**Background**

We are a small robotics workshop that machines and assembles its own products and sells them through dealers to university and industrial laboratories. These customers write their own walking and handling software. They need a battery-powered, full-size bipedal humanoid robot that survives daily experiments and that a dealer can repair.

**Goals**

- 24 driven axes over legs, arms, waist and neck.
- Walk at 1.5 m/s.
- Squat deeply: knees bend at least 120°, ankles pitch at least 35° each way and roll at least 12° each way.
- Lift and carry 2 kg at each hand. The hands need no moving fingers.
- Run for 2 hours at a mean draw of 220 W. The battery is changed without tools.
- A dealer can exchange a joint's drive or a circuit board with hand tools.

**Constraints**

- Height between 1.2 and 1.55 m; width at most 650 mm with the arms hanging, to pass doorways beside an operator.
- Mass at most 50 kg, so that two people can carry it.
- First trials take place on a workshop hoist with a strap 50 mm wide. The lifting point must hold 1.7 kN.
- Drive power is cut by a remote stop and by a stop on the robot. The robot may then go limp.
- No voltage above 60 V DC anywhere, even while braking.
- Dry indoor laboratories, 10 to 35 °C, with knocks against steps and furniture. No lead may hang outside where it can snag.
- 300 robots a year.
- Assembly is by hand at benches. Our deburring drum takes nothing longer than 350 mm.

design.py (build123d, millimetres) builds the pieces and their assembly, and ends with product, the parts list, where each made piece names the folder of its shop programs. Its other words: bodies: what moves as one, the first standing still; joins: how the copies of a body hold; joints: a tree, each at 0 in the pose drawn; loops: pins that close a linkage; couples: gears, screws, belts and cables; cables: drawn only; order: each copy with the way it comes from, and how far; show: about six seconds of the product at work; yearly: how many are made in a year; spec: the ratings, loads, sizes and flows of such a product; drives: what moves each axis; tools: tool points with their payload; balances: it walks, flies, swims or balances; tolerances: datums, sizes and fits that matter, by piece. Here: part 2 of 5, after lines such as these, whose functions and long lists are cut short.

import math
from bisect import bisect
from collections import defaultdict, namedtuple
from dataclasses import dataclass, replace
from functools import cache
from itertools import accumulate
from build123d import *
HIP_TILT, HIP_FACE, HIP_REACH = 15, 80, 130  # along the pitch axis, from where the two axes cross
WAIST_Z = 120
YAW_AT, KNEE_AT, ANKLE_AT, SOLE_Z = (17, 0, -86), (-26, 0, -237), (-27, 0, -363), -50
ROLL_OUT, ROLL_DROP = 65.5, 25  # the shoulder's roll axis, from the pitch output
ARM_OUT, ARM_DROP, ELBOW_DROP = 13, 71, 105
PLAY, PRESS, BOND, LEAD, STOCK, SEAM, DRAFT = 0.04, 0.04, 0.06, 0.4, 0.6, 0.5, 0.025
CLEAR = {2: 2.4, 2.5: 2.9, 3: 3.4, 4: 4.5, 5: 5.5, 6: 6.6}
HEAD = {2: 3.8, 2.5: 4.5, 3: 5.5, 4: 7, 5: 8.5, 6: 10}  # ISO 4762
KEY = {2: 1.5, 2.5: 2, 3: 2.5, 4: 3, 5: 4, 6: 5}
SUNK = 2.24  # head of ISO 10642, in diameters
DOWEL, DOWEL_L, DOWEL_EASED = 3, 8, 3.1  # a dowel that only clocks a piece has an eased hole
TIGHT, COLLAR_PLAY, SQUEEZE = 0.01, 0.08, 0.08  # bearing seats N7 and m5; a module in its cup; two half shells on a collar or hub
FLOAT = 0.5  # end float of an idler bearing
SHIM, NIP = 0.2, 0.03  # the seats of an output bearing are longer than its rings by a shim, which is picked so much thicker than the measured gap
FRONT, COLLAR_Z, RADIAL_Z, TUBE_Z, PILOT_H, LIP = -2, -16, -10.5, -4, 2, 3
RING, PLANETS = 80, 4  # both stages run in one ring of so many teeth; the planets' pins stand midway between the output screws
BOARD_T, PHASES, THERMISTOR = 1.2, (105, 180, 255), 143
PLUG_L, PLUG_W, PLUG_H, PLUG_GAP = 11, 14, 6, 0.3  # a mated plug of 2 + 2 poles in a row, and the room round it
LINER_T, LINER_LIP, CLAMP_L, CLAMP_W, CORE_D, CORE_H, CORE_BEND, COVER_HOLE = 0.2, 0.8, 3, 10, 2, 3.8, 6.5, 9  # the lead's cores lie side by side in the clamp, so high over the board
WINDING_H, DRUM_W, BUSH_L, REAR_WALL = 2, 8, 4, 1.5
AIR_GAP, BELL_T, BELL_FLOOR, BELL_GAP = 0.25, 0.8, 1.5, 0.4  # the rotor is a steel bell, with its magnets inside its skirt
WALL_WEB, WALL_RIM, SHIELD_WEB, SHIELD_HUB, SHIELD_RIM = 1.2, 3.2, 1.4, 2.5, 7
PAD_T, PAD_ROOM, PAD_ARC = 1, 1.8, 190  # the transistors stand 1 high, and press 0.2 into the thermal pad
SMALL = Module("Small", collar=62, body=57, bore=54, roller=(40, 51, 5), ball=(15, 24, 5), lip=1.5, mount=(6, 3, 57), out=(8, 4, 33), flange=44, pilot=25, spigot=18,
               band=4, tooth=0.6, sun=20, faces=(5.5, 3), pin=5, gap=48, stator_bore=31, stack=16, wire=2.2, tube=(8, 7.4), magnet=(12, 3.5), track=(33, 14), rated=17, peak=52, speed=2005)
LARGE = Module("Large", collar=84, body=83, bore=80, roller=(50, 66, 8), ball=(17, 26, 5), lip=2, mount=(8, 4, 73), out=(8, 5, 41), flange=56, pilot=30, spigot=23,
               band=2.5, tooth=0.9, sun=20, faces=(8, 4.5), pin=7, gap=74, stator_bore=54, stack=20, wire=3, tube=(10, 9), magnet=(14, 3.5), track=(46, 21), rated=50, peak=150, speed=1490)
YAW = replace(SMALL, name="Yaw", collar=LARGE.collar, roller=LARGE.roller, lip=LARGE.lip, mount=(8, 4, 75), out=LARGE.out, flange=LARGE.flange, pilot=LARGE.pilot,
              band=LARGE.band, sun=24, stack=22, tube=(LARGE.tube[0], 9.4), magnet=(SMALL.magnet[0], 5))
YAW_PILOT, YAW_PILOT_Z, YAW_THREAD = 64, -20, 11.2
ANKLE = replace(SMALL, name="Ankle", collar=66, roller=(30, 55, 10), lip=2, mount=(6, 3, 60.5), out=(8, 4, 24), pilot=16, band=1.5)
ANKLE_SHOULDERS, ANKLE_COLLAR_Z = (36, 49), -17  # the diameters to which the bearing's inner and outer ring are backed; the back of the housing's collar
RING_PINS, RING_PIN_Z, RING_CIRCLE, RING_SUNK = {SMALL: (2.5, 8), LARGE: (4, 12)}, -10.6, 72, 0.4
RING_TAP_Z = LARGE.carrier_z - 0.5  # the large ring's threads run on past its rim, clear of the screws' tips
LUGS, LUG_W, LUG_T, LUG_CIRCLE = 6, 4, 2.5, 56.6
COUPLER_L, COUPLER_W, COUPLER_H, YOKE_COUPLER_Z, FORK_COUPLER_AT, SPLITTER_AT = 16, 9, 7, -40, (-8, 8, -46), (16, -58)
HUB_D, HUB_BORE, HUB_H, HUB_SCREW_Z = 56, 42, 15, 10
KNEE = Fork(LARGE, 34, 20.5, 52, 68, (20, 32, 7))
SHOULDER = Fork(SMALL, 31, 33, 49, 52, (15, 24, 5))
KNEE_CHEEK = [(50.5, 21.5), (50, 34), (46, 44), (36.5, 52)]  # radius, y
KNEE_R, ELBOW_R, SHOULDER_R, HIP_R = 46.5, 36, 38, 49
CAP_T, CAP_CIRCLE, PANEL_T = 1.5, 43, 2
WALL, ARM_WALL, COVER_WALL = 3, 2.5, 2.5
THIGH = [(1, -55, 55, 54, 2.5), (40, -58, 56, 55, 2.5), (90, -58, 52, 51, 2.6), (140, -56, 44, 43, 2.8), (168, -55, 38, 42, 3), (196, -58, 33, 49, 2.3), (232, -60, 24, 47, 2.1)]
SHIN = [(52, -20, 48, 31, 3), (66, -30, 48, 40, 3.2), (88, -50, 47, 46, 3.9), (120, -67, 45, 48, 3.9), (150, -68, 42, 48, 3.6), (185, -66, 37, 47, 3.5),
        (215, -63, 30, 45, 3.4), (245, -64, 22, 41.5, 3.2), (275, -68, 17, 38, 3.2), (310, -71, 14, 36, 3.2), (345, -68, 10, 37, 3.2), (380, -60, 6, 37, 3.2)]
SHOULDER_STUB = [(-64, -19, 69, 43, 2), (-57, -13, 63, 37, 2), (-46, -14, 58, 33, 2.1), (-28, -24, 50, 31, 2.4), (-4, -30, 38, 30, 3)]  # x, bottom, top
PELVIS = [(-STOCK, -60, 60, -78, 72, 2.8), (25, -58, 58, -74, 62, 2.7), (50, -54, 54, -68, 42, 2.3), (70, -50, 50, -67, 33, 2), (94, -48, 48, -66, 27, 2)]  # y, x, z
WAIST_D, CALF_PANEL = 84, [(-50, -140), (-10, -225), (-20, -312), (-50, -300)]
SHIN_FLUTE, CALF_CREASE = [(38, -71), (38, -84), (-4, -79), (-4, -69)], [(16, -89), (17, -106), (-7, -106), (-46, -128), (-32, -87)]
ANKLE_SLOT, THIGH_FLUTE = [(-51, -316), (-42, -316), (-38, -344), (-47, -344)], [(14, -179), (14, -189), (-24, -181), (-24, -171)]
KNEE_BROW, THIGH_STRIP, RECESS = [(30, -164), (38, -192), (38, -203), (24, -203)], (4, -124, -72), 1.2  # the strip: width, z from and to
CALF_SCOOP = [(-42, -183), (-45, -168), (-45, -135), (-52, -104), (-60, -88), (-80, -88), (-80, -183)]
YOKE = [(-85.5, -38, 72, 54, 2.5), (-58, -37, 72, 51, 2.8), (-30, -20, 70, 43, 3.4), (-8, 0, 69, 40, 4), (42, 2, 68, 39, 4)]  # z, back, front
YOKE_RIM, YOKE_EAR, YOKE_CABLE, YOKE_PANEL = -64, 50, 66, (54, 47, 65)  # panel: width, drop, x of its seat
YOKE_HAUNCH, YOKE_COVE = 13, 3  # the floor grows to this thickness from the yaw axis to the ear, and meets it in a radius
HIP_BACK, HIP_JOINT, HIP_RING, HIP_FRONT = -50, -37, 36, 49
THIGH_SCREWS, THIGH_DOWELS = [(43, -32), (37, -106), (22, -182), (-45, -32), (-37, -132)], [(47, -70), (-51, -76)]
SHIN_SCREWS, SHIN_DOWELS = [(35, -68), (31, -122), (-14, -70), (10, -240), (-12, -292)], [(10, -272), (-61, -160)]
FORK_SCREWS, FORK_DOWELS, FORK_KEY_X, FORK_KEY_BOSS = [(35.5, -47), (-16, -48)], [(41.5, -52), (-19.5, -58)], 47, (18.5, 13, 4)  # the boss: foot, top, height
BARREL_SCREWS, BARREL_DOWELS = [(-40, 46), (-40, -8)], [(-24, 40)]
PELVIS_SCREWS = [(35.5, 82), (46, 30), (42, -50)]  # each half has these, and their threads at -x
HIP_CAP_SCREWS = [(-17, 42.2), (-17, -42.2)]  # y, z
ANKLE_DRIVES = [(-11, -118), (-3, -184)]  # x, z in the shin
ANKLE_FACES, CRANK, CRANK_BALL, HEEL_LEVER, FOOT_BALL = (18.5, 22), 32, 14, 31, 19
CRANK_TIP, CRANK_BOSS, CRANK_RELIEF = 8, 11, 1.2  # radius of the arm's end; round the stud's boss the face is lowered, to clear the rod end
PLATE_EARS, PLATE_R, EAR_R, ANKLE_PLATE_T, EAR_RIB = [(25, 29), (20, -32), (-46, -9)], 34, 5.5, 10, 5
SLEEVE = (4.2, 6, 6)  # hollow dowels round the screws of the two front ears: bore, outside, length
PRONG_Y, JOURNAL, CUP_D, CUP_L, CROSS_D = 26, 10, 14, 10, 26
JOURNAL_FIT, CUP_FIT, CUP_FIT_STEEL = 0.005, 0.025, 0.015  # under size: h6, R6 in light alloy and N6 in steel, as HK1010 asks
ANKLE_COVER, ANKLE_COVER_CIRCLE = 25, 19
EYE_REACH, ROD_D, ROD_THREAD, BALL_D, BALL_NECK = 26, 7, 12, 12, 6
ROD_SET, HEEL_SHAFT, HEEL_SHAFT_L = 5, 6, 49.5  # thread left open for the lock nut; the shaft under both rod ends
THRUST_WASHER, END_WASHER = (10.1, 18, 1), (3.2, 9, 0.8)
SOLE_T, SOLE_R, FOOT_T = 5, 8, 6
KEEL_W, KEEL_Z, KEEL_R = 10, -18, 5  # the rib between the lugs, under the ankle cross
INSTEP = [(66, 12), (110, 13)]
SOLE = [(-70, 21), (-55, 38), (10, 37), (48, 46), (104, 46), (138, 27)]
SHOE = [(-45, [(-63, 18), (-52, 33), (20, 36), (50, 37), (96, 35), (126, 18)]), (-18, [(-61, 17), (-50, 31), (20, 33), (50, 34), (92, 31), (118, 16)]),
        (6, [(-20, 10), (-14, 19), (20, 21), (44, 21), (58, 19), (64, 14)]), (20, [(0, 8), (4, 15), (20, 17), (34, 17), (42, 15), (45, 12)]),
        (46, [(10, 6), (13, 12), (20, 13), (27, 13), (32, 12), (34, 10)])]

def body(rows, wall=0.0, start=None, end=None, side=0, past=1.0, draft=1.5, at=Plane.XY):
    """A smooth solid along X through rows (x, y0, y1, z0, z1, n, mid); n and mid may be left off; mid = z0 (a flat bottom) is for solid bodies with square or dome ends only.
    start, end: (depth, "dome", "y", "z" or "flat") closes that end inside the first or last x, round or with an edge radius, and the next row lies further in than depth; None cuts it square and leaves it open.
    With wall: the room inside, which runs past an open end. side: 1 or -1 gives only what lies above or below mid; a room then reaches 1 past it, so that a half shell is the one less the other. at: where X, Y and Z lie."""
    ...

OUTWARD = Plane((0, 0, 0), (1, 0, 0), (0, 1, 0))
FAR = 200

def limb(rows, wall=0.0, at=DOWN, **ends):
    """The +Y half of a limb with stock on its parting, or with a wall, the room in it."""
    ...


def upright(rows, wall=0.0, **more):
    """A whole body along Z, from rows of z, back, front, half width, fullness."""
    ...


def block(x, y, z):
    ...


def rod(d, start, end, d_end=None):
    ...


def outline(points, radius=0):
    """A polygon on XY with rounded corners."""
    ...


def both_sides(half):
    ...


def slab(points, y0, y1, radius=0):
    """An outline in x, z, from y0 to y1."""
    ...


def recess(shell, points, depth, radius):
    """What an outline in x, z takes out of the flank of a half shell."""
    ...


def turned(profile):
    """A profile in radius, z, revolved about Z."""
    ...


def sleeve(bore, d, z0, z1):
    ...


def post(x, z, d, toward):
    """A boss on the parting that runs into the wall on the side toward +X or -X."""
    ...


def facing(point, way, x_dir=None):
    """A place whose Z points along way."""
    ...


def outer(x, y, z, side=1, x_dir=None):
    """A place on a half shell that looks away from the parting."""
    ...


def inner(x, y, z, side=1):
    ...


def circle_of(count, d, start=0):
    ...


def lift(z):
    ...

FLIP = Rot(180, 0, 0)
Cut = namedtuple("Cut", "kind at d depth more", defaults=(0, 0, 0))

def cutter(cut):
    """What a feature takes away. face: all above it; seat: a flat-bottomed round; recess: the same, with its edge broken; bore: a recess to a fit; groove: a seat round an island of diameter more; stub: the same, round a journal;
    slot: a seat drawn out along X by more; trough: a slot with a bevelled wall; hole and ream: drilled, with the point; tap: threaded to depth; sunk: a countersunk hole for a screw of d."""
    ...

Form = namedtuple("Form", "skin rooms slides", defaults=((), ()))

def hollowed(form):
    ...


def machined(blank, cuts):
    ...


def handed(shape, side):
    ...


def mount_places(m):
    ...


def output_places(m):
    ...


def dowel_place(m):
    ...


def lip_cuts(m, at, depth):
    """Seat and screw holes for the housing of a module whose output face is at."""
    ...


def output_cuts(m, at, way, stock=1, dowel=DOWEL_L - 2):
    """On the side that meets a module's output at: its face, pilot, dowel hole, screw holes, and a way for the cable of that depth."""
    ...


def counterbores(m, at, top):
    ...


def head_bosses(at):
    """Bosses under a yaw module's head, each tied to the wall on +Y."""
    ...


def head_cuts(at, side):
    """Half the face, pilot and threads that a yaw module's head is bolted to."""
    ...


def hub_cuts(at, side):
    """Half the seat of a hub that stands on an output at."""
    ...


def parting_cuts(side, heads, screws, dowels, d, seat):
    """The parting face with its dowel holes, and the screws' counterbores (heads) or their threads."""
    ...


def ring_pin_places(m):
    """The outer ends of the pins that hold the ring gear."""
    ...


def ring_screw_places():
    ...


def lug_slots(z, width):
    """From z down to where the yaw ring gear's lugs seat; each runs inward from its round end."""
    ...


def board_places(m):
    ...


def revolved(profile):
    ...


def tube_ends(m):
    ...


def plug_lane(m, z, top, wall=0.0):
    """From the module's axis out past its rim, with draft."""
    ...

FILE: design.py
def pad_radii(m):
    """The band in which the driver's six transistors lie."""
    return m.leads - (6.5 if m is SMALL else 9.5), m.leads - 2.3


def pad_outline(m):
    inside, outside = pad_radii(m)
    with BuildSketch() as band:
        with BuildLine(mode=Mode.PRIVATE):
            arc = CenterArc((0, 0), (inside + outside) / 2, PHASES[1] - PAD_ARC / 2, PAD_ARC)
        SlotArc(arc, outside - inside)
    return band.sketch


def make_thermal_pad(m):
    return plate(pad_outline(m), PAD_T)


def cover_form(m):
    """It cools the transistors through a land and a thermal pad. Its hood takes both plugs and the bend of the lead, and bears on the lead's clamp."""
    r, rim, floor, seat = m.body / 2, m.cover_z, m.back_z + REAR_WALL, m.board_z - BOARD_T
    with BuildPart() as skin:
        add(turned([(0, m.back_z), (r - 1, m.back_z), (r - 0.2, m.back_z + 0.8), (r, rim), (0, rim)]))
        add(plug_lane(m, m.hood_z, floor, REAR_WALL) & rod(m.body - 3, (0, 0, m.hood_z), (0, 0, floor), m.body - 2.4))
        add([p * turned([(0, m.back_z), (2.4, m.back_z), (2.1, m.back_z + 2.4), (1.4, m.back_z + 2.4), (1.2, seat + 0.5), (0, seat + 0.5)]) for p in board_places(m)], mode=Mode.SUBTRACT)
        add(rod(COVER_HOLE + 0.4, (0, 0, m.hood_z), (0, 0, m.hood_z + REAR_WALL + 0.5), COVER_HOLE), mode=Mode.SUBTRACT)
    with BuildPart() as room:
        add(turned([(0, floor), (r - REAR_WALL - 0.3, floor), (r - REAR_WALL + 0.1, rim + 1), (0, rim + 1)]))
        for p in board_places(m):
            with BuildSketch(Plane(p * lift(floor))), Locations((4, 0)):
                SlotCenterToCenter(8, 7.2)
            extrude(amount=seat - floor, taper=5, mode=Mode.SUBTRACT)
        extrude(lift(floor) * pad_outline(m), seat - PAD_ROOM - floor, dir=(0, 0, 1), taper=8, mode=Mode.SUBTRACT)
    return Form(skin.part, [room.part, plug_lane(m, m.hood_z + REAR_WALL, m.end_z + 1)])


def make_driver_board(m):
    with BuildPart() as part:
        with BuildSketch():
            Circle(m.board / 2)
            Circle(m.magnet[0] / 2 + 0.4, mode=Mode.SUBTRACT)
            with Locations(board_places(m)):
                Circle(1.1, mode=Mode.SUBTRACT)
        extrude(amount=BOARD_T)
    return part.part


def make_bearing_ring(size, outside):
    """Balls, rollers and cage are left out."""
    bore, d, width = size
    race = bore / 2 + (d - bore) * (0.21 if size in (SMALL.roller, LARGE.roller, ANKLE.roller) else 1 / 6)
    r, edge, split = (d / 2, -0.3, race + 0.1) if outside else (bore / 2, 0.3, race)
    return revolved([(split, 0), (r + edge, 0), (r, 0.3), (r, width - 0.3), (r + edge, width), (split, width)][::1 if outside else -1])


def make_bearing_shim(m, outside):
    bore, d, _ = m.roller
    return make_washer(*((d - 2 * m.shoulder, d - 0.1) if outside else (bore + 0.1, bore + 2 * m.lip)), SHIM + NIP)


def make_ankle_shim(outside):
    """The inner one lies ahead of the bearing, where the crank nips it."""
    bore, d, _ = ANKLE.roller
    return make_washer(ANKLE_SHOULDERS[1], d - 0.1, SHIM + NIP) if outside else make_washer(bore + 0.1, ANKLE_SHOULDERS[0], NIP - ANKLE.flange_z)


def make_ring_gear(m):
    """Pins in the band ahead of its teeth carry its torque, and keep it centred when the housing is hot.
    The band backs the output bearing's outer ring: screws draw the large one against it, and the small one is pinned over a shim."""
    teeth, r, band, rim = m.tooth * RING / 2 + 0.1, (m.bore - PLAY) / 2, m.band_bore / 2 - 0.1, m.roller[1] / 2 - m.shoulder
    (d, length), top = RING_PINS[m], m.roller_z - SHIM * (m is SMALL)
    with BuildPart() as part:
        add(turned([(rim, top), (band - LEAD, top), (band, top - LEAD), (band, m.teeth_z), (r, m.teeth_z - 1), (r, m.wall_z), (teeth, m.wall_z), (teeth, m.teeth_z), (rim, m.teeth_z)]))
        add([p * rod(d, (0, 0, 0), (0, 0, -length - 0.1)) for p in ring_pin_places(m)], mode=Mode.SUBTRACT)
        if m is LARGE:
            add([p * rod(3, (0, 0, 0), (0, 0, RING_TAP_Z - p.position.Z)) for p in ring_screw_places()], mode=Mode.SUBTRACT)
    return part.part


def make_yaw_ring_gear():
    """Its lugs are pressed into the housing's slots, and carry its torque."""
    teeth, r, top, end = YAW.tooth * RING + 0.2, (YAW.bore + PRESS) / 2, YAW.carrier_z - 0.5, YAW.wall_z
    with BuildPart() as part:
        add(turned([(0, top), (r, top), (r, end + LEAD), (r - LEAD, end), (0, end)]))
        add([cutter(slot) for slot in lug_slots(top, LUG_W + PRESS)])
        add(rod(teeth, (0, 0, top), (0, 0, end)), mode=Mode.SUBTRACT)
    return part.part


def make_ankle_ring_gear():
    """Its flange is clamped between plate and housing; it centres on the bearing's outer ring, and backs it."""
    teeth, r, collar, seat = ANKLE.tooth * RING / 2 + 0.1, (ANKLE.bore + PRESS) / 2, (ANKLE.collar - COLLAR_PLAY) / 2, (ANKLE.roller[1] - TIGHT) / 2
    top, floor, back, end = FRONT + LIP - ANKLE_PLATE_T, ANKLE.roller_z - SHIM, ANKLE.teeth_z, ANKLE.wall_z
    with BuildPart() as part:
        add(turned([(teeth, floor), (seat, floor), (seat, top - LEAD), (seat + LEAD, top), (collar, top), (collar, back), (r, back), (r, end + LEAD), (r - LEAD, end), (teeth, end)]))
        add([p * rod(CLEAR[ANKLE.mount[1]], (0, 0, top), (0, 0, back)) for p in mount_places(ANKLE)], mode=Mode.SUBTRACT)
    return part.part


def planet_places(m, start=0):
    return circle_of(PLANETS, m.tooth * (m.sun + m.planet), start)


def planets(m, top, width, start):
    """The planets on their pins. The bought gears are drawn to their pitch circles."""
    pin, r = m.pin / 2, m.tooth * m.planet / 2 - 0.1
    shape = turned([(0, top + 0.6), (pin, top + 0.6), (pin, top), (r, top), (r, top - width), (0, top - width)])
    return [p * shape for p in planet_places(m, start)]


def make_output_carrier(m):
    seat, hole, floor = (m.roller[0] + TIGHT) / 2, m.spigot / 2, m.roller_z - SHIM
    with BuildPart() as part:
        add(turned([(hole, m.flange_z), (seat - LEAD, m.flange_z), (seat, m.flange_z - LEAD), (seat, floor), (seat + m.lip, floor), (seat + m.lip, m.carrier_z), (hole, m.carrier_z)]))
        add([p * rod(m.out[1], (0, 0, 0), (0, 0, m.carrier_z)) for p in output_places(m)], mode=Mode.SUBTRACT)
        if m.teeth_z < m.carrier_z:
            add([p * rod(m.pin + 2, (0, 0, m.carrier_z), (0, 0, m.teeth_z)) for p in planet_places(m)])
        add(planets(m, m.teeth_z - 0.5, m.faces[0], 0))
    return part.part


def make_ankle_output_carrier():
    """It is the output flange too: it pilots the crank, and holds the dowel and the tube."""
    seat, shoulder, pilot = (ANKLE.roller[0] + TIGHT) / 2, ANKLE_SHOULDERS[0] / 2, (ANKLE.pilot - PLAY) / 2
    tube, throat, floor, back = (ANKLE.tube[0] + BOND) / 2, ANKLE.tube[1] / 2, ANKLE.roller_z, ANKLE.carrier_z
    with BuildPart() as part:
        add(turned([(throat, PILOT_H), (pilot - LEAD, PILOT_H), (pilot, PILOT_H - LEAD), (pilot, 0), (seat - LEAD, 0), (seat, -LEAD), (seat, floor), (shoulder, floor), (shoulder, back),
                    (tube + LEAD, back), (tube, back + LEAD), (tube, TUBE_Z), (throat, TUBE_Z)]))
        add([p * rod(ANKLE.out[1], (0, 0, 0), (0, 0, back)) for p in output_places(ANKLE)], mode=Mode.SUBTRACT)
        add(dowel_place(ANKLE) * rod(DOWEL, (0, 0, 0), (0, 0, -DOWEL_L / 2)), mode=Mode.SUBTRACT)
        add(planets(ANKLE, ANKLE.teeth_z - 0.5, ANKLE.faces[0], 0))
    return part.part


def make_first_carrier(m):
    bore, sun, plate = m.tube[0] / 2 + 0.25, m.tooth * m.sun / 2 - 0.1, (m.tooth * (m.sun + m.planet) + m.pin) / 2 + 1
    with BuildPart() as part:
        add(turned([(bore, m.teeth_z - 0.3), (sun, m.teeth_z - 0.3), (sun, m.stage_z), (plate, m.stage_z), (plate, m.stage_z - 1.5), (bore, m.stage_z - 1.5)]))
        add(planets(m, m.stage_z - 2, m.faces[1], 180 / PLANETS))
    return part.part


def make_sun_gear(m):
    """Its knurled shank is pressed into the rotor shaft, and is eased where it passes under the front bearing."""
    bore, sun, shank = m.tube[0] / 2 + 0.25, m.tooth * m.sun / 2 - 0.1, m.tube[0] / 2 + 1 + PRESS / 2
    top, knurl, end = m.wall_z - 0.5, m.wall_z - 7, max(m.wall_z - 20, m.rear_z)
    return revolved([(bore, m.stage_z - 1.8), (sun, m.stage_z - 1.8), (sun, top), (shank - PLAY, top), (shank - PLAY, knurl), (shank, knurl - LEAD),
                     (shank, end + LEAD), (shank - 0.2, end), (bore, end)])


def make_stator(m):
    bore, r, top, end = m.stator_bore / 2, m.gap / 2, m.stator_z, m.shield_z
    return revolved([(bore, top), (bore + 1.5, top), (bore + 1.5, top + WINDING_H), (r - 1, top + WINDING_H), (r - 1, top), (r, top),
                     (r, end), (r - 1, end), (r - 1, end - WINDING_H), (bore + 1.5, end - WINDING_H), (bore + 1.5, end), (bore, end)])


def make_rotor(m):
    """A bell that is dished round the front bearing, and reaches over the winding to its skirt. The magnets are drawn as one with the skirt."""
    bore, dish, inside, r = m.drum / 2, m.stator_bore / 2 - 0.6, m.gap / 2 + AIR_GAP, m.bore / 2 - 0.3
    top, skirt, floor, end = m.bell_z, m.wall_z - WALL_RIM - 0.5, m.drum_z - BELL_FLOOR, m.drum_z - DRUM_W
    return revolved([(bore, m.drum_z), (dish - BELL_T, m.drum_z), (dish - BELL_T, top), (inside + BELL_T, top), (inside + BELL_T, skirt), (r, skirt), (r, m.shield_z), (inside, m.shield_z),
                     (inside, top - BELL_T), (dish, top - BELL_T), (dish, floor), (bore + 1.8, floor), (bore + 1.8, end), (bore, end)])


def make_wave_washer(m):
    """As fitted; free, its waves stand 1.5 high and give 30 N."""
    return revolved(sleeve(m.ball[1] - 4, m.ball[1] - 0.4, 0, 0.5))


def make_rotor_encoder_ring(m):
    """A disc with a band of as many poles as the rotor has. Their field dies away within a few millimetres: 45 mT at the rotor's sensor, under 1 at the output's."""
    r, rim, z = (m.ball[0] + BOND) / 2, m.track[0] / 2, m.end_z
    return revolved([(r, z + 1.4), (r + 1.3, z + 1.4), (r + 1.3, z - 0.3), (rim, z - 0.3), (rim, z - 1.5), (rim - 2.5, z - 1.5), (rim - 2.5, z - 0.9), (r - LEAD - 0.3, z - 0.9), (r - LEAD - 0.3, z), (r, z)])


def make_output_encoder_ring(m):
    """Two poles. It turns in the board's middle hole, and its sensor beside it sees 40 to 100 mT, in a yaw module 30 to 80."""
    end = tube_ends(m)[0]
    return revolved(sleeve(m.tube[0] + BOND, m.magnet[0], end, end + m.magnet[1]))


def make_side_plug(m):
    """A keyed right-angle plug at the edge of the driver board. Only its socket is soldered; the two are one piece here."""
    top = m.board_z - BOARD_T
    with BuildPart() as part:
        add(block((m.plug_r - PLUG_L - 1, FAR), (-PLUG_W / 2, PLUG_W / 2), (top - PLUG_H, top)))
        add(block((m.body / 2 + PLUG_GAP, FAR), (-PLUG_W / 2, PLUG_W / 2), (top, top + 4)))
        Cylinder(m.plug_r, FAR, mode=Mode.INTERSECT)
    return part.part


def make_centre_plug():
    """The same plug, lying flat beside the board's middle hole, for the lead that comes through the joint."""
    with BuildPart() as part:
        Box(PLUG_L, PLUG_W, PLUG_H, align=(Align.MIN, Align.CENTER, Align.MIN))
        chamfer(part.edges().filter_by(Axis.X).group_by(Axis.Z)[-1], 1)
    return part.part


def make_lead_coupler():
    """A plug and its socket in the run of a lead, along X; the two are one piece here."""
    with BuildPart() as part:
        Box(COUPLER_L, COUPLER_W, COUPLER_H, align=(Align.CENTER, Align.CENTER, Align.MIN))
        chamfer(part.edges().filter_by(Axis.X).group_by(Axis.Z)[-1], 1.5)
    return part.part


def hub_profile():
    r, pilot = (HUB_D - PLAY) / 2, SMALL.pilot / 2
    return [(HUB_BORE / 2, HUB_H), (r - LEAD, HUB_H), (r, HUB_H - LEAD), (r, 1.5), (SMALL.hub / 2, 1.5), (SMALL.hub / 2, 0), (pilot + LEAD, 0), (pilot, LEAD), (pilot, PILOT_H + 0.3),
            (9, PILOT_H + 0.3), (9, SMALL.grip), (HUB_BORE / 2, SMALL.grip)]


def flange_holes(m, z):
    return [Cut("ream", dowel_place(m) * FLIP, DOWEL_EASED, z + 1.5), *(Cut("hole", p * FLIP, CLEAR[m.out[1]], z + 0.5) for p in output_places(m))]


def hub_holes():
    return [*flange_holes(SMALL, SMALL.grip), *(Cut("tap", Rot(0, 0, turn) * outer(0, HUB_D / 2, HUB_SCREW_Z), 4, 8.6) for turn in (0, 180, 270))]


def make_hub():
    return machined(turned(hub_profile()), hub_holes())


# ---- Standard parts
def make_screw(standard, d, length):
    with BuildPart() as part:
        if standard == "ISO10642":
            top, key = 0, KEY[d] * 0.8
            add(turned([(0, 0), (SUNK * d / 2, 0), (d / 2, (1 - SUNK) * d / 2), (d / 2, -length), (0, -length)]))
        elif standard == "ISO4026":
            top, key = 0, KEY[d] * 0.6
            add(turned(sleeve(0, d, -length, 0)))
        elif standard == "TAPPING":
            top, key = 2.4, 2
            add(turned([(0, top), (1.8, top), (2.75, 1.4), (2.75, 0), (d / 2, 0), (d / 2, 0.8 * d - length), (0.3, -length), (0, -length)]))
        else:
            top, key = d, KEY[d]
            add(turned([(0, d), (HEAD[d] / 2, d), (HEAD[d] / 2, 0), (d / 2, 0), (d / 2, -length), (0, -length)]))
        with BuildSketch(Plane.XY.offset(top)):
            RegularPolygon(key / 2, 6, major_radius=False)
        extrude(amount=-0.44 * d, mode=Mode.SUBTRACT)
    return part.part


def make_thin_nut(d, flats):
    with BuildPart() as part:
        with BuildSketch():
            RegularPolygon(flats / 2, 6, major_radius=False)
            Circle(d / 2, mode=Mode.SUBTRACT)
        extrude(amount=d / 2)
    return part.part


def make_washer(bore, d, thickness):
    return revolved(sleeve(bore, d, 0, thickness))


def make_dowel(d, length):
    return revolved([(0, 0), (0.4 * d, 0), (d / 2, 0.1 * d), (d / 2, length - 0.1 * d), (0.4 * d, length), (0, length)])


# ---- Forks and tongues
def axle(x, z, side=1, y=0, up=1):
    """A place on a fork's axis that looks out to one side, with its X up or down the limb."""
    return outer(x, y, z, side, (0, 0, up))


def cup_y(fork, drive):
    """How far the tongue's cup reaches into a cheek."""
    return fork.face + FRONT + LIP if drive else -fork.module.hood_z - fork.face + 3


def cup_r(fork):
    return fork.module.collar / 2 + (2.2 if fork.module is SMALL else 3)


def cheek(points):
    (_, low), (_, high) = points[0], points[-1]
    with BuildPart() as part:
        with BuildSketch(Plane.XZ):
            with BuildLine():
                Spline(*points)
                Polyline(points[-1], (0, high), (0, low), points[0])
            make_face()
        revolve(axis=Axis.Z)
    return part.part


def cheek_room(fork, drive):
    """The hollow of a cheek round the tongue's cup; on the drive side it leaves the hub, and has a duct for the cable."""
    r, floor, hub, roof = cup_r(fork) + (1.6 if fork is KNEE else 1), max(cup_y(fork, drive), fork.tongue) + 1, fork.module.hub / 2, fork.face + fork.module.grip + 5
    if not drive:
        plug = fork.module.plug_r + 0.7
        return [turned([(0, 10), (plug, 10), (plug, floor - 3), (cup_r(fork) - 1.4, floor), (0, floor)])]
    room = turned([(0, 10), (r, 10), (r, floor), (hub, floor), (hub, fork.face - STOCK), (0, fork.face - STOCK)])
    return [room, slab([(hub + 0.5, -5), (r + 14, -5), (r + 14, roof - 7), (hub + 6, roof), (hub + 0.5, roof)], -4, 4)]


def cap_places():
    return circle_of(4, CAP_CIRCLE, 45)


def cheek_cuts(fork, x, z, side, drive):
    m, up = fork.module, -1 if fork is SHOULDER else 1
    out, top = axle(x, z, side, fork.face, up), axle(x, z, side, fork.half, up)
    cuts = [Cut("recess", top, fork.cap + 0.6, CAP_T)]
    if m is SMALL:
        cuts += [Cut("tap", top * p * lift(-CAP_T), 2, 4.2) for p in cap_places()]
    if not drive:
        return [*cuts, Cut("bore", inner(x, cup_y(fork, False) + 1, z, side), fork.idler[1], fork.idler[2] + FLOAT), Cut("seat", top, fork.idler[1] - 4, fork.half - cup_y(fork, False) - 2)]
    rise = fork.half - fork.face
    heads = counterbores(m, out, rise) if m is SMALL else [Cut("seat", top, m.out[2] + 11, rise - m.grip)]
    return [*cuts, *heads, *output_cuts(m, out, rise), Cut("slot", top, 6, rise - m.grip, m.hub / 2 + (0 if m is SMALL else 1.5))]


def cup(fork, drive):
    """The part of a tongue that holds one end of its module."""
    r, y = cup_r(fork), cup_y(fork, drive)
    if drive:
        return turned(sleeve(0, 2 * r, 1, y))
    stub = fork.idler[0] / 2 + 1.4
    return turned([(0, 1), (r, 1), (r, y - 2), (r - 2, y), (stub, y), (stub, y + fork.idler[2] + 1), (0, y + fork.idler[2] + 1)])


def cup_room(fork, drive):
    m = fork.module
    if drive:
        return [turned(sleeve(0, m.collar - 2 * STOCK, -2, fork.face + FRONT - STOCK))]
    floor = cup_y(fork, False) - 2.5
    return [turned(sleeve(0, m.body + 2, -2, floor)), block((20, m.plug_r + 0.5), (-PLUG_W / 2 - 1, PLUG_W / 2 + 1), (-2, floor - 0.5))]


def cup_cuts(fork, side, drive, turn=0):
    if drive:
        return lip_cuts(fork.module, axle(0, 0, side, fork.face, -1) * Rot(0, 0, turn), fork.face + FRONT + 1)
    return [Cut("stub", outer(0, cup_y(fork, False) + fork.idler[2] + 1, 0, side), fork.idler[0] + 14, fork.idler[2], fork.idler[0] + TIGHT)]


def posts(screws, dowels, d, middle=0):
    return [*(post(x, z, HEAD[d] + 4.5, x - middle) for x, z in screws), *(post(x, z, 7, x - middle) for x, z in dowels)]


def screw_pockets(screws, d, seat):
    """Cast notches for screw heads that lie close under a steep wall."""
    return [Pos(0, seat + 5 + STOCK, 0) * post(x, z, HEAD[d] + 1.6, x) for x, z in screws]


def cap_outline(fork):
    return Circle(fork.cap / 2)


def cap_cuts(fork):
    return [Cut("sunk", p * lift(CAP_T), 2, CAP_T + 0.5) for p in cap_places() if fork.module is SMALL]


def make_joint_cap(fork):
    return plate(cap_outline(fork), CAP_T, cap_cuts(fork))


# ---- Pelvis: one half serves both sides
HIP_OUT = Rot(-HIP_TILT, 0, 0) * outer(0, HIP_FACE, 0)
WAIST_OUT = lift(WAIST_Z)
SIDEWAYS = Plane((0, 0, 0), (0, 1, 0), (0, 0, 1))
PELVIS_PADS = [(-15, 44), (15, 44)]  # bosses for the bus board and the inertial unit
PAD_Y, INERTIAL_DROP = 14, 4  # the inertial unit hangs below its screws, clear of the waist module's back

def pelvis_room(wall):
    with BuildPart() as room:
        add(body([(*row, -18) for row in PELVIS], wall, draft=0, at=SIDEWAYS))
        add(rod(WAIST_D - 2 * wall, (0, 0, 20), (0, 0, WAIST_Z + YAW_PILOT_Z - wall)))
        add(rod(SMALL.body + 1.5, (0, 0, 30), (0, 0, WAIST_Z + 1)))
        add(HIP_OUT * turned([(LARGE.collar / 2 - STOCK, -12), (70, -12), (70, 40), (0, 40), (0, FRONT - STOCK), (LARGE.collar / 2 - 3.4, FRONT - STOCK)]), mode=Mode.SUBTRACT)
    return room.part


@cache
def pelvis_form():
    bosses = [post(k * x, z, 13 if k > 0 else 9, k) for x, z in PELVIS_SCREWS for k in (1, -1)] + [rod(8, (x, PAD_Y - STOCK, z), (x, 60, z)) for x, z in PELVIS_PADS]
    with BuildPart() as skin:
        add(body([(*row, -18) for row in PELVIS], draft=0, at=SIDEWAYS))
        add(rod(WAIST_D, (0, 0, 20), (0, 0, WAIST_Z + COLLAR_Z + STOCK)) & block((-FAR, FAR), (-STOCK, FAR), (0, FAR)))
        add([HIP_OUT * turned(sleeve(0, 150, FRONT + LIP, 50)), *screw_pockets(PELVIS_SCREWS, 4, 8)], mode=Mode.SUBTRACT)
    return Form(skin.part, [pelvis_room(WALL + 0.5).cut(*bosses, *head_bosses(WAIST_OUT))])


def pelvis_cuts():
    pads = [cut for x, z in PELVIS_PADS for cut in (Cut("seat", inner(x, PAD_Y - 1, z), 9.5, 1), Cut("tap", inner(x, PAD_Y, z), 3, 7.5))]
    return [*parting_cuts(1, True, PELVIS_SCREWS, [], 4, 8), *parting_cuts(1, False, [(-x, z) for x, z in PELVIS_SCREWS], [], 4, 8)[1:],
            *lip_cuts(LARGE, HIP_OUT, 12), *head_cuts(WAIST_OUT, 1), *pads]


def make_pelvis_half():
    return machined(hollowed(pelvis_form()), pelvis_cuts())


# ---- Hip: Y is the pitch axis, X the roll axis
HIP_IN = facing((0, HIP_FACE - HIP_REACH, 0), (0, 1, 0), (-1, 0, 0))
ROLL_FACE = HIP_FRONT - LIP - FRONT
ALONG_X = facing((0, 0, 0), (1, 0, 0))


@cache
def hip_bracket_form():
    face = HIP_FACE - HIP_REACH
    with BuildPart() as skin:
        add(ALONG_X * turned([(0, HIP_JOINT), (HIP_R, HIP_JOINT), (HIP_R, HIP_FRONT - 2), (HIP_R - 2, HIP_FRONT), (0, HIP_FRONT)]))
        add(block((-FAR, FAR), (-FAR, face + 2), (-FAR, FAR)), mode=Mode.SUBTRACT)
        add(HIP_IN * turned([(0, -STOCK), (LARGE.hub / 2, -STOCK), (LARGE.hub / 2, 2), (36, 2), (36, 20), (0, 20)]))
    with BuildPart() as room:
        add(rod(2 * (HIP_R - WALL), (HIP_JOINT - 1, 0, 0), (HIP_RING, 0, 0)))
        add([block((-FAR, FAR), (-FAR, face + 20), (-FAR, FAR)), *(rod(8, (-FAR, y, z), (FAR, y, z)) for y, z in HIP_CAP_SCREWS)], mode=Mode.SUBTRACT)
        add(ALONG_X * turned([(0, HIP_JOINT - 1), (LARGE.collar / 2 + 0.5, HIP_JOINT - 1), (LARGE.collar / 2 + 0.5, HIP_RING), (LARGE.collar / 2 - STOCK, HIP_RING),
                              (LARGE.collar / 2 - STOCK, HIP_FRONT - LIP - STOCK), (0, HIP_FRONT - LIP - STOCK)]))
        add(block((HIP_JOINT - 1, HIP_RING), (0, HIP_R + 5), (-HIP_R - 5, HIP_R + 5)))
        add(block((HIP_JOINT - 1, 0), (face + 3.4, 0), (-3, 3)))
    return Form(skin.part, [room.part])


def hip_bracket_cuts():
    top = HIP_IN * lift(LARGE.grip)
    return [*lip_cuts(LARGE, ALONG_X * lift(ROLL_FACE), HIP_FRONT - LIP - HIP_RING + 1), *output_cuts(LARGE, HIP_IN, 9)[:4], Cut("seat", top * lift(12), 54, 12),
            *(Cut("sunk", top * p, 5, LARGE.grip + 1) for p in output_places(LARGE)), *(Cut("tap", p * lift(-3), 2.5, 6) for p in hip_cap_places())]


def make_hip_bracket():
    return machined(hollowed(hip_bracket_form()), hip_bracket_cuts())


def hip_barrel(wall=0):
    with BuildPart() as part:
        add(rod(2 * (HIP_R - wall), (HIP_BACK + wall, 0, 0), (HIP_RING - SEAM + 2 * wall, 0, 0)))
        fillet(part.edges().filter_by(GeomType.CIRCLE).sort_by(Axis.X)[0], 12 - wall)
    return part.part


@cache
def hip_cap_form():
    with BuildPart() as skin:
        add(hip_barrel())
        add(block((-FAR, FAR), (-FAR, HIP_FACE - HIP_REACH + 1.8), (-FAR, FAR)), mode=Mode.SUBTRACT)
    bosses = [rod(11, (HIP_BACK, y, z), (HIP_JOINT, y, z)) for y, z in HIP_CAP_SCREWS]
    return Form(skin.part, [hip_barrel(2).cut(*bosses), block((HIP_JOINT, HIP_RING), (-HIP_R - 5, SEAM), (-HIP_R - 5, HIP_R + 5))])


def hip_cap_places():
    return [facing((HIP_JOINT - 3, y, z), (-1, 0, 0)) for y, z in HIP_CAP_SCREWS]


def hip_cap_cuts():
    return [cut for p in hip_cap_places() for cut in (Cut("seat", p * lift(10), 5, 10), Cut("hole", p, CLEAR[2.5], 4))]


def make_hip_cap():
    return machined(hollowed(hip_cap_form()), hip_cap_cuts())


def make_hip_accent():
    """One of the four slanted bumpers on a hip cap."""
    return hollowed(hip_accent_form())


def hip_accent_form():
    with BuildPart() as skin:
        add(rod(2 * HIP_R + 2.4, (-20, 0, 0), (20, 0, 0)))
        add(slab([(-9, -10), (-1, -10), (9, 10), (1, 10)], HIP_R - 5, FAR, 1), mode=Mode.INTERSECT)
    return Form(skin.part, [rod(2 * HIP_R + BOND, (-FAR, 0, 0), (FAR, 0, 0))])


YOKE_IN = ALONG_X * lift(ROLL_FACE)
YOKE_OUT = Pos(YAW_AT)


def yoke_room():
    _, back, front, half, n = YOKE[1]
    (axis, _, face), end = YAW_AT, YOKE_EAR - 8
    floor = face + YAW.grip + STOCK
    above = slab([(-FAR, floor), (axis, floor), (end, face + YOKE_HAUNCH), (end, FAR), (-FAR, FAR)], -FAR, FAR, YOKE_COVE)
    return upright([(z, back + 3, front - 3, half - 3, n - 0.2) for z in (face, 100)], draft=0) & above


@cache
def yoke_form():
    ear = YOKE[-1][3] - 0.5
    with BuildPart() as skin:
        add(upright(YOKE, draft=0))
        with BuildSketch(Plane.YZ.offset(-10)):
            with Locations((0, 50)):
                Rectangle(FAR, 100)
            Circle(ear, mode=Mode.SUBTRACT)
            Polygon((-ear - 3, -1), (ear + 3, -1), (ear - 2.5, 12), (2.5 - ear, 12), align=None, mode=Mode.SUBTRACT)
        extrude(amount=FAR, mode=Mode.SUBTRACT)
        add(ALONG_X * turned([(ear + 4, 56), (ear + 4, 75), (ear - 15, 75)]) & block((0, FAR), (-FAR, FAR), (0, FAR)), mode=Mode.SUBTRACT)
        add(YOKE_OUT * turned(sleeve(0, YAW.hub, -STOCK, 2)))
    behind = slab([(-60, YOKE_RIM), (YOKE_EAR, YOKE_RIM), (YOKE_EAR, 50), (-60, 50)], -60, 60, 5)
    return Form(skin.part, [behind.cut(rod(LARGE.hub, (ROLL_FACE - STOCK, 0, 0), (YOKE_EAR + 1, 0, 0)))], [yoke_room()])


def yoke_cuts():
    width, drop, seat = YOKE_PANEL
    front = ALONG_X * lift(seat)
    return [*output_cuts(LARGE, YOKE_IN, 9), Cut("slot", front * lift(9), width + 0.6, 9, drop), Cut("seat", front, 51, seat - ROLL_FACE - LARGE.grip),
            Cut("slot", front, 10, seat - ROLL_FACE - LARGE.grip, YOKE_CABLE), Cut("seat", front * Pos(YOKE_CABLE, 0, 0), 14, 26),
            *output_cuts(YAW, YOKE_OUT, YOKE_HAUNCH), *counterbores(YAW, YOKE_OUT, YOKE_HAUNCH + 1)]


def make_hip_yoke():
    return machined(hollowed(yoke_form()), yoke_cuts())


def make_yoke_panel():
    width, drop, _ = YOKE_PANEL
    with BuildPart() as part:
        with BuildSketch(), Locations((drop / 2, 0)):
            SlotCenterToCenter(drop, width)
        extrude(amount=PANEL_T)
    return part.part


# ---- Thigh: the inner half is driven by the knee, the outer one carries its idler
def knee_gap():
    """Room for the shin's tongue, and a scoop for the calf."""
    x, _, z = KNEE_AT
    return [rod(2 * KNEE_R + 8, (x, -5, z), (x, KNEE.tongue + 1, z)), slab([(50, z + 36), (x, z + 36), (-42, z + 56), (-80, z + 56), (-80, z - 10), (50, z - 10)], -5, KNEE.tongue + 1), slab(CALF_SCOOP, -5, 30)]


@cache
def thigh_form(drive):
    at, shell = axle(KNEE_AT[0], KNEE_AT[2]), limb(THIGH)
    solid = [block((-FAR, FAR), (-5, FAR), (YAW_PILOT_Z - WALL, 5)), *head_bosses(Pos()), block((-FAR, FAR), (-5, FAR), (-400, KNEE_AT[2] + 44)),
             *(block((k * 50 - 13, k * 50 + 13), (-5, FAR), (THIGH_SCREWS[0][1], 0)) for k in (1, -1)),
             slab([(x + WALL, z) for x, z in CALF_SCOOP], -5, FAR), rod(2 * KNEE_R + 8 + 2 * WALL, at.position - Vector(0, 5, 0), at.position + Vector(0, FAR, 0))]
    with BuildPart() as skin:
        add(shell)
        add(recess(shell, THIGH_FLUTE, RECESS, 3), mode=Mode.SUBTRACT)
        add(at * cheek(KNEE_CHEEK))
        add(slab(KNEE_BROW, -STOCK, KNEE.tongue, 1.5))
    room = limb(THIGH, WALL).cut(*solid, *posts(THIGH_SCREWS, THIGH_DOWELS, 4))
    well = turned([(0, 1), (YAW.collar / 2 + 1, 1), (YAW.collar / 2 + 1, COLLAR_Z + STOCK), (YAW.body / 2 + 1, COLLAR_Z + STOCK), (YAW.body / 2 + 1, -25), (0, -25)])
    strip = block((0, 60), (-1, THIGH_STRIP[0] / 2), THIGH_STRIP[1:]).cut(Pos(-RECESS, -1, 0) * shell)
    return Form(skin.part, [room, *knee_gap(), well, strip, *(at * room for room in cheek_room(KNEE, drive))])


def thigh_cuts(side, drive):
    return [*parting_cuts(side, drive, THIGH_SCREWS, THIGH_DOWELS, 4, 12), *head_cuts(Pos(), side), *cheek_cuts(KNEE, KNEE_AT[0], KNEE_AT[2], side, drive)]


def make_thigh_half(side, drive):
    return machined(handed(hollowed(thigh_form(drive)), side), thigh_cuts(side, drive))


# ---- Shin: the inner half holds the knee module and the upper ankle drive
def ankle_drive(side, upper):
    x, z = ANKLE_DRIVES[not upper]
    return outer(x, ANKLE_FACES[not upper], z, side)


def ear_places(side, upper):
    x, z = ANKLE_DRIVES[not upper]
    return [inner(x + u, ANKLE_FACES[not upper] + FRONT + LIP, z + v, side) for u, v in PLATE_EARS]


def ear_bosses(upper):
    """A rib ties each to the nearest wall. The rear one is slimmer, to clear the crank."""
    with BuildPart() as bosses:
        for p, (u, _) in zip(ear_places(1, upper), PLATE_EARS):
            with BuildSketch(Plane(p * lift(STOCK))):
                Circle(EAR_R - (u < 0))
            with BuildSketch(Plane(p * lift(-STOCK))):
                with Locations((math.copysign(15, u), 0)):
                    Rectangle(30, EAR_RIB)
            extrude(amount=-40)
    return bosses.solids()


def ankle_gap():
    x, _, z = ANKLE_AT
    corners = [(x + 70, z + 64), (x + 28, z + 54), (x + 12, z - 13), (x - 14, z - 13), (x - 28, z + 30), (x - 70, z + 52), (x - 70, z - 50), (x + 70, z - 50)]
    return slab(corners, -5, FAR, 10)


@cache
def shin_form(drive):
    x, _, z = ANKLE_AT
    at, shell = axle(0, 0, up=-1), limb(SHIN, start=(8, "flat"))
    prong = slab([(x - 13, z - 30), (x + 45, z - 30), (x + 45, z + 66), (x, z + 66), (x - 4, z + 26), (x - 13, z + 8)], PRONG_Y - STOCK, FAR)
    bosses = [*posts(SHIN_SCREWS[:2] + SHIN_SCREWS[3:], SHIN_DOWELS, 4, -20), post(*SHIN_SCREWS[2], 11.5, -1), prong, block((-FAR, FAR), (-5, FAR), (-67.5, 0)),
              *ear_bosses(drive)]
    with BuildPart() as skin:
        add(shell)
        add(rod(2 * KNEE_R, (0, -STOCK, 0), (0, KNEE.tongue, 0)))
        add(slab([(KNEE_R - 0.5, 0), (KNEE_R - 0.5, -64), (-14, -64), (-20, -38), (0, 0)], -STOCK, KNEE.tongue))
        add(at * cup(KNEE, drive))
        add([ankle_gap(), *(recess(shell, panel, 0.9, 4) for panel in (CALF_PANEL, CALF_CREASE)), *(recess(shell, flute, RECESS, 4) for flute in (SHIN_FLUTE, ANKLE_SLOT))], mode=Mode.SUBTRACT)
    rooms = [limb(SHIN[1:], WALL).cut(*bosses), *(at * room for room in cup_room(KNEE, drive))]
    lower = ankle_drive(-1, False) * rod(SMALL.body + 1, (0, 0, -ANKLE_FACES[1]), (0, 0, SMALL.back_z - 0.4))
    return Form(skin.part, [*rooms, lower] if drive else [*rooms, block((-5, 22), (-5, KNEE.tongue - 3), (-68, -30)), block((-4, 4), (-5, KNEE.tongue + 2), (-49.5, -30))])


def ankle_cover_place(side):
    return axle(ANKLE_AT[0], ANKLE_AT[2], side, PRONG_Y + CUP_L)


def ankle_cover_screws():
    return circle_of(3, ANKLE_COVER_CIRCLE)


def ankle_cover_cuts():
    return [Cut("sunk", p * lift(CAP_T), 2, CAP_T + 0.5) for p in ankle_cover_screws()]


def make_ankle_cover():
    return plate(Circle(ANKLE_COVER / 2), CAP_T, ankle_cover_cuts())


def shin_cuts(side, drive):
    prong, cover = inner(ANKLE_AT[0], PRONG_Y, ANKLE_AT[2], side), ankle_cover_place(side)
    ears = [cut for p in ear_places(side, drive) for cut in (Cut("seat", p * lift(1), 2 * EAR_R + 1, 1), Cut("tap", p, 4, 11.1))]
    ears += [Cut("ream", p, SLEEVE[1], SLEEVE[2] / 2 + 0.5) for p in ear_places(side, drive)[:2]]
    return [*parting_cuts(side, drive, SHIN_SCREWS, SHIN_DOWELS, 4, 12), *cup_cuts(KNEE, side, drive), *ears, Cut("seat", prong * lift(1), 22, 1), Cut("bore", prong, CUP_D - CUP_FIT, 13),
            Cut("trough", cover * lift(2) * Rot(0, 0, 180), ANKLE_COVER + 0.6, 2, 12), *(Cut("tap", cover * p, 2, 4.2) for p in ankle_cover_screws())]


def make_shin_half(side, drive):
    return machined(handed(hollowed(shin_form(drive)), side), shin_cuts(side, drive))


def make_kneecap():
    r = KNEE_R + BOND
    with BuildPart() as part:
        with BuildSketch(Plane.XZ):
            Circle(r + 2.5)
            with Locations((r / 2 + 1.25, -25.75)):
                Rectangle(r + 2.5, 51.5)
            Circle(r, mode=Mode.SUBTRACT)
            Polygon((-60, 60), (-60, -60), (r, -60), (r, 0), (0, 0), (25, 60), align=None, mode=Mode.SUBTRACT)
        extrude(amount=KNEE.tongue - 0.5, both=True)
    return part.part


def ankle_plate_outline():
    """A disc with three ears, whose flanks are its tangents."""
    with BuildSketch() as plate:
        Circle(PLATE_R)
        for u, v in PLATE_EARS:
            reach = math.hypot(u, v)
            cos = (PLATE_R - EAR_R) / reach
            sin = math.sqrt(1 - cos * cos)
            with Locations(Rot(0, 0, math.degrees(math.atan2(v, u)))):
                Polygon(*both_sides([(reach + EAR_R * cos, EAR_R * sin), (PLATE_R * cos, PLATE_R * sin)]), align=None)
                with Locations((reach, 0)):
                    Circle(EAR_R)
        Circle(ANKLE_SHOULDERS[1] / 2, mode=Mode.SUBTRACT)
    return plate.sketch


def ankle_plate_cuts(side):
    """The module's output bearing sits in a bore on one face, and the other lies on the shin's bosses."""
    front, back = (lift(ANKLE_PLATE_T), FLIP)[::-side]
    ears = [Pos(u, v) * front for u, v in PLATE_EARS]
    return [Cut("bore", back, ANKLE.roller[1] - TIGHT, ANKLE_PLATE_T - ANKLE.lip), *(Cut("sunk", p * front, ANKLE.mount[1], ANKLE_PLATE_T + 0.5) for p in mount_places(ANKLE)),
            *(Cut("hole", p, CLEAR[4], ANKLE_PLATE_T + 0.5) for p in ears), *(Cut("ream", p, SLEEVE[1], SLEEVE[2] / 2 + 0.5) for p in ears[:2])]


def plate(sketch, thickness, cuts=()):
    with BuildPart() as part:
        extrude(sketch, thickness, dir=(0, 0, 1))
        if cuts:
            add([cutter(cut) for cut in cuts], mode=Mode.SUBTRACT)
    return part.part


def make_ankle_plate(side):
    return plate(ankle_plate_outline(), ANKLE_PLATE_T, ankle_plate_cuts(side))


CRANK_T = CRANK_BALL - BALL_NECK


def crank_outline():
    """The arm's flanks are the tangents from its tip to its disc."""
    r = SMALL.flange / 2
    cos = (r - CRANK_TIP) / CRANK
    sin = math.sqrt(1 - cos * cos)
    with BuildSketch() as crank:
        Circle(r)
        Polygon(*both_sides([(CRANK + CRANK_TIP * cos, CRANK_TIP * sin), (r * cos, r * sin)]), align=None)
        with Locations((CRANK, 0)):
            Circle(CRANK_TIP)
    return crank.sketch


def crank_cuts():
    return [Cut("stub", FLIP, 2 * CRANK + 20, 1.6, SMALL.flange - 1), *output_cuts(ANKLE, Pos(), CRANK_T + 1)[1:], Cut("seat", lift(CRANK_T), 2 * CRANK - 12, CRANK_RELIEF),
            Cut("groove", Pos(CRANK, 0, CRANK_T), CRANK + 2, CRANK_RELIEF, CRANK_BOSS),
            Cut("seat", lift(CRANK_T), ANKLE.out[2] + HEAD[ANKLE.out[1]] + 1, CRANK_T - ANKLE.grip), Cut("tap", Pos(CRANK, 0, CRANK_T), 6, CRANK_T + 0.6)]


def make_ankle_crank():
    return plate(crank_outline(), CRANK_T, crank_cuts())


def rod_length(upper):
    """From ball to ball."""
    x, z = ANKLE_DRIVES[not upper]
    return round(math.hypot(x - ANKLE_AT[0], z - ANKLE_AT[2]))


def push_rod_profile(upper):
    end = rod_length(upper) - 2 * EYE_REACH - ROD_SET
    half = [(0, -ROD_THREAD), (2.3, -ROD_THREAD), (3, 0.7 - ROD_THREAD), (3, -2), (2.3, -2), (2.3, 0), (ROD_D / 2, 0)]
    return [*half, *((r, end - z) for r, z in reversed(half))]


def make_push_rod(upper):
    return revolved(push_rod_profile(upper))


def make_rod_end_eye():
    """The ball's centre is the origin, its stud lies along Z and the shank along X."""
    with BuildPart() as part:
        Cylinder(9, 6)
        chamfer(part.edges().filter_by(GeomType.CIRCLE), 1.7)
        add(rod(5.8, (7, 0, 0), (13, 0, 0), 9.5))
        add(rod(9.5, (13, 0, 0), (EYE_REACH, 0, 0)))
        Sphere(BALL_D / 2 + 0.03, mode=Mode.SUBTRACT)
        add(rod(6, (EYE_REACH - ROD_THREAD - 0.8, 0, 0), (EYE_REACH, 0, 0)), mode=Mode.SUBTRACT)
    return part.part


def make_foot_rod_end_ball():
    with BuildPart() as part:
        Sphere(BALL_D / 2)
        Cylinder(3.7, 2 * BALL_NECK)
        Hole(HEEL_SHAFT / 2)
    return part.part


def make_crank_rod_end_ball():
    with BuildPart() as part:
        Sphere(BALL_D / 2)
        add(turned([(0, -4), (3.3, -4), (3.3, 1.5 - BALL_NECK), (5, 1.5 - BALL_NECK), (5, -BALL_NECK), (3, -BALL_NECK), (3, -BALL_NECK - 6), (0, -BALL_NECK - 6)]))
        add(block((-9, 9), (-9, 9), (4.5, 9)), mode=Mode.SUBTRACT)
        with BuildSketch(Plane.XY.offset(4.5)):
            RegularPolygon(2, 6, major_radius=False)
        extrude(amount=-3, mode=Mode.SUBTRACT)
    return part.part


def make_heel_shaft():
    r, end = HEEL_SHAFT / 2 - 0.01, HEEL_SHAFT_L / 2
    half = [(0, 6.5 - end), (1.5, 6.5 - end), (1.5, -end), (r - 0.2, -end), (r, 0.2 - end)]
    return revolved([*half, *((r, -z) for r, z in reversed(half))])


CROSS_FLAT, CROSS_SHOULDER, CROSS_END = 10.2, PRONG_Y - THRUST_WASHER[2] - 0.15, PRONG_Y + CUP_L - FLOAT


def cross_profile():
    r, end = (JOURNAL - JOURNAL_FIT) / 2, CROSS_END
    half = [(0, -end), (r - LEAD, -end), (r, LEAD - end), (r, -CROSS_SHOULDER), (8, -CROSS_SHOULDER), (8, -16), (CROSS_D / 2, -11)]
    return [*half, *((r, -z) for r, z in reversed(half))]


def cross_cuts():
    return [*(Cut("face", facing((k * CROSS_FLAT, 0, 0), (k, 0, 0)), 0, 4) for k in (1, -1)), Cut("bore", facing((CROSS_FLAT, 0, 0), (1, 0, 0)), CUP_D - CUP_FIT_STEEL, 2 * CROSS_FLAT + 1)]


def make_ankle_cross():
    return machined(turned(cross_profile()), cross_cuts())


# ---- Foot
FOOT_Z = SOLE_Z + SOLE_T
LUG_X, LUG_END = CROSS_FLAT + THRUST_WASHER[2] + 0.2, 20
HEEL_BACK, KNOCK_OUT = -HEEL_LEVER - 7, 4.5


def faceted(levels, wall=0.0):
    """A body through half outlines at levels of z; with a wall, the room in it."""
    wires = [outline(both_sides(half)).outer_wire() for _, half in levels]
    drops = [1, *[0.7] * (len(levels) - 2), 1]
    return Solid.make_loft([lift(z - wall * drop) * (w.offset_2d(-wall, Kind.INTERSECTION) if wall else w) for (z, _), w, drop in zip(levels, wires, drops)], ruled=True)


@cache
def foot_form():
    top, post_y = FOOT_Z + FOOT_T, FOOT_BALL - BALL_NECK
    with BuildPart() as part:
        with BuildSketch(Plane.XY.offset(FOOT_Z)):
            add(outline(both_sides(SHOE[0][1])))
            offset(amount=-5, kind=Kind.INTERSECTION)
        extrude(amount=FOOT_T, dir=(0, 0, 1))
        for start, end in ((LUG_X, LUG_END), (-LUG_END - 1, -LUG_X)):
            add(block((start, end), (-10, 10), (top, 0)))
            add(rod(20, (start, 0, 0), (end, 0, 0)))
        add(slab([(HEEL_BACK, top - 3), (-LUG_END, top - 3), (-LUG_END, 7), (HEEL_BACK, 7)], -post_y, post_y, 2))
        add(slab([(LUG_END - 1, top - 1), (112, top - 1), (LUG_END - 1, -12)], -4, 4))
        add(block((-LUG_X, LUG_X), (-KEEL_W / 2, KEEL_W / 2), (top, KEEL_Z + KEEL_R)).cut(slab([(-LUG_X, KEEL_Z), (LUG_X, KEEL_Z), (LUG_X, 20), (-LUG_X, 20)], -FAR, FAR, KEEL_R)))
    return Form(part.part)


PIN_SCREW = outer((LUG_X + LUG_END) / 2, 10, 0)


def foot_cuts():
    """A hole from the heel vents the ankle pin's seat, and takes the punch that drives the pin out once the heel shaft is drawn."""
    return [Cut("hole", facing((HEEL_BACK, 0, 0), (-1, 0, 0)), KNOCK_OUT, -LUG_END - HEEL_BACK), Cut("ream", facing((LUG_END, 0, 0), (1, 0, 0)), JOURNAL, 2 * LUG_END + 2), Cut("tap", PIN_SCREW, 4, 7),
            Cut("ream", outer(-HEEL_LEVER, FOOT_BALL - BALL_NECK, 0), HEEL_SHAFT, 2 * (FOOT_BALL - BALL_NECK) + 1.5)]


def make_foot_plate():
    return machined(hollowed(foot_form()), foot_cuts())


def sole_outline():
    return outline(both_sides(SOLE), SOLE_R)


def make_sole():
    return plate(sole_outline(), SOLE_T)


def shoe_opening():
    return slab([(-90, -50), (-46, -50), (-46, -19), (-36, -19), (-18, -29), (16, -29), (30, 0), (31, 60), (-90, 60)], -FAR, FAR)


def make_shoe():
    return hollowed(shoe_form())


def shoe_form():
    with BuildPart() as skin:
        add(faceted(SHOE))
        add(shoe_opening(), mode=Mode.SUBTRACT)
        add(Solid.extrude(lift(SHOE[1][0]) * outline(both_sides(INSTEP), 4), (0, 0, FAR)).cut(lift(-0.8) * faceted(SHOE)), mode=Mode.SUBTRACT)
    with BuildPart() as room:
        add(faceted(SHOE, COVER_WALL))
        corners = [e for e in room.edges() if FOOT_Z < (p := e @ 0.5).Z < 40 and (p.X > 25 or p.Z < SHOE[1][0])]
        fillet(corners, COVER_WALL / 2)
        split(bisect_by=Plane.XY.offset(FOOT_Z))
    return Form(skin.part, [room.part])


def bumper_room():
    (z0, low), (z1, high) = SHOE[:2]
    return faceted([(z0 + t * (z1 - z0), [(a + t * (c - a), b + t * (d - b)) for (a, b), (c, d) in zip(low, high)]) for t in (-0.1, 1.3)])


def make_bumper(levels):
    return hollowed(bumper_form(levels))


def bumper_form(levels):
    return Form(faceted(levels), [bumper_room()])


# ---- Shoulder: X runs out along the pitch axis and Y is the roll axis, so the same pieces serve both sides
BARREL_HUB = facing((-ROLL_OUT, 0, ROLL_DROP), (1, 0, 0))
BARREL_TURN = 125  # the plug looks toward the stub
FORK_HUB = Pos(ARM_OUT, 0, -ARM_DROP)
FORK_KEY = facing((FORK_KEY_X, 0, HUB_SCREW_Z - ARM_DROP), (1, 0, 0))  # a screw in the parting, which keys the hub to both halves


def hub_room(at):
    return at * turned([(0, -2), (HUB_D / 2 - STOCK, -2), (HUB_D / 2 - STOCK, HUB_H - STOCK), (HUB_BORE / 2, HUB_H - STOCK), (HUB_BORE / 2, HUB_H + 6), (0, HUB_H + 6)])


def barrel_rooms(drive):
    at = axle(0, 0, up=-1) * Rot(0, 0, BARREL_TURN)
    return [hub_room(BARREL_HUB), slab([(-46, 8), (-46, 38), (-28, 35), (-8, 26), (-24, 0)], -5, 25), *(at * room for room in cup_room(SHOULDER, drive))]


@cache
def barrel_form(drive):
    with BuildPart() as skin:
        add(rod(2 * SHOULDER_R, (0, -STOCK, 0), (0, SHOULDER.tongue, 0)))
        fillet(skin.edges().filter_by(GeomType.CIRCLE).sort_by(Axis.Y)[-1], 4)
        add(limb(SHOULDER_STUB, at=OUTWARD))
        if drive:
            add(rod(66, (0, cup_y(SHOULDER, True), 0), (0, 40, 0)), mode=Mode.SUBTRACT)
        else:
            add(axle(0, 0) * cup(SHOULDER, False))
    return Form(skin.part, barrel_rooms(drive))

def barrel_cuts(drive):
    side = 1 if drive else -1
    return [*parting_cuts(side, drive, BARREL_SCREWS, BARREL_DOWELS, 3, 10), *hub_cuts(BARREL_HUB, side), *cup_cuts(SHOULDER, side, drive, BARREL_TURN)]


def make_shoulder_barrel(drive):
    return machined(handed(hollowed(barrel_form(drive)), 1 if drive else -1), barrel_cuts(drive))
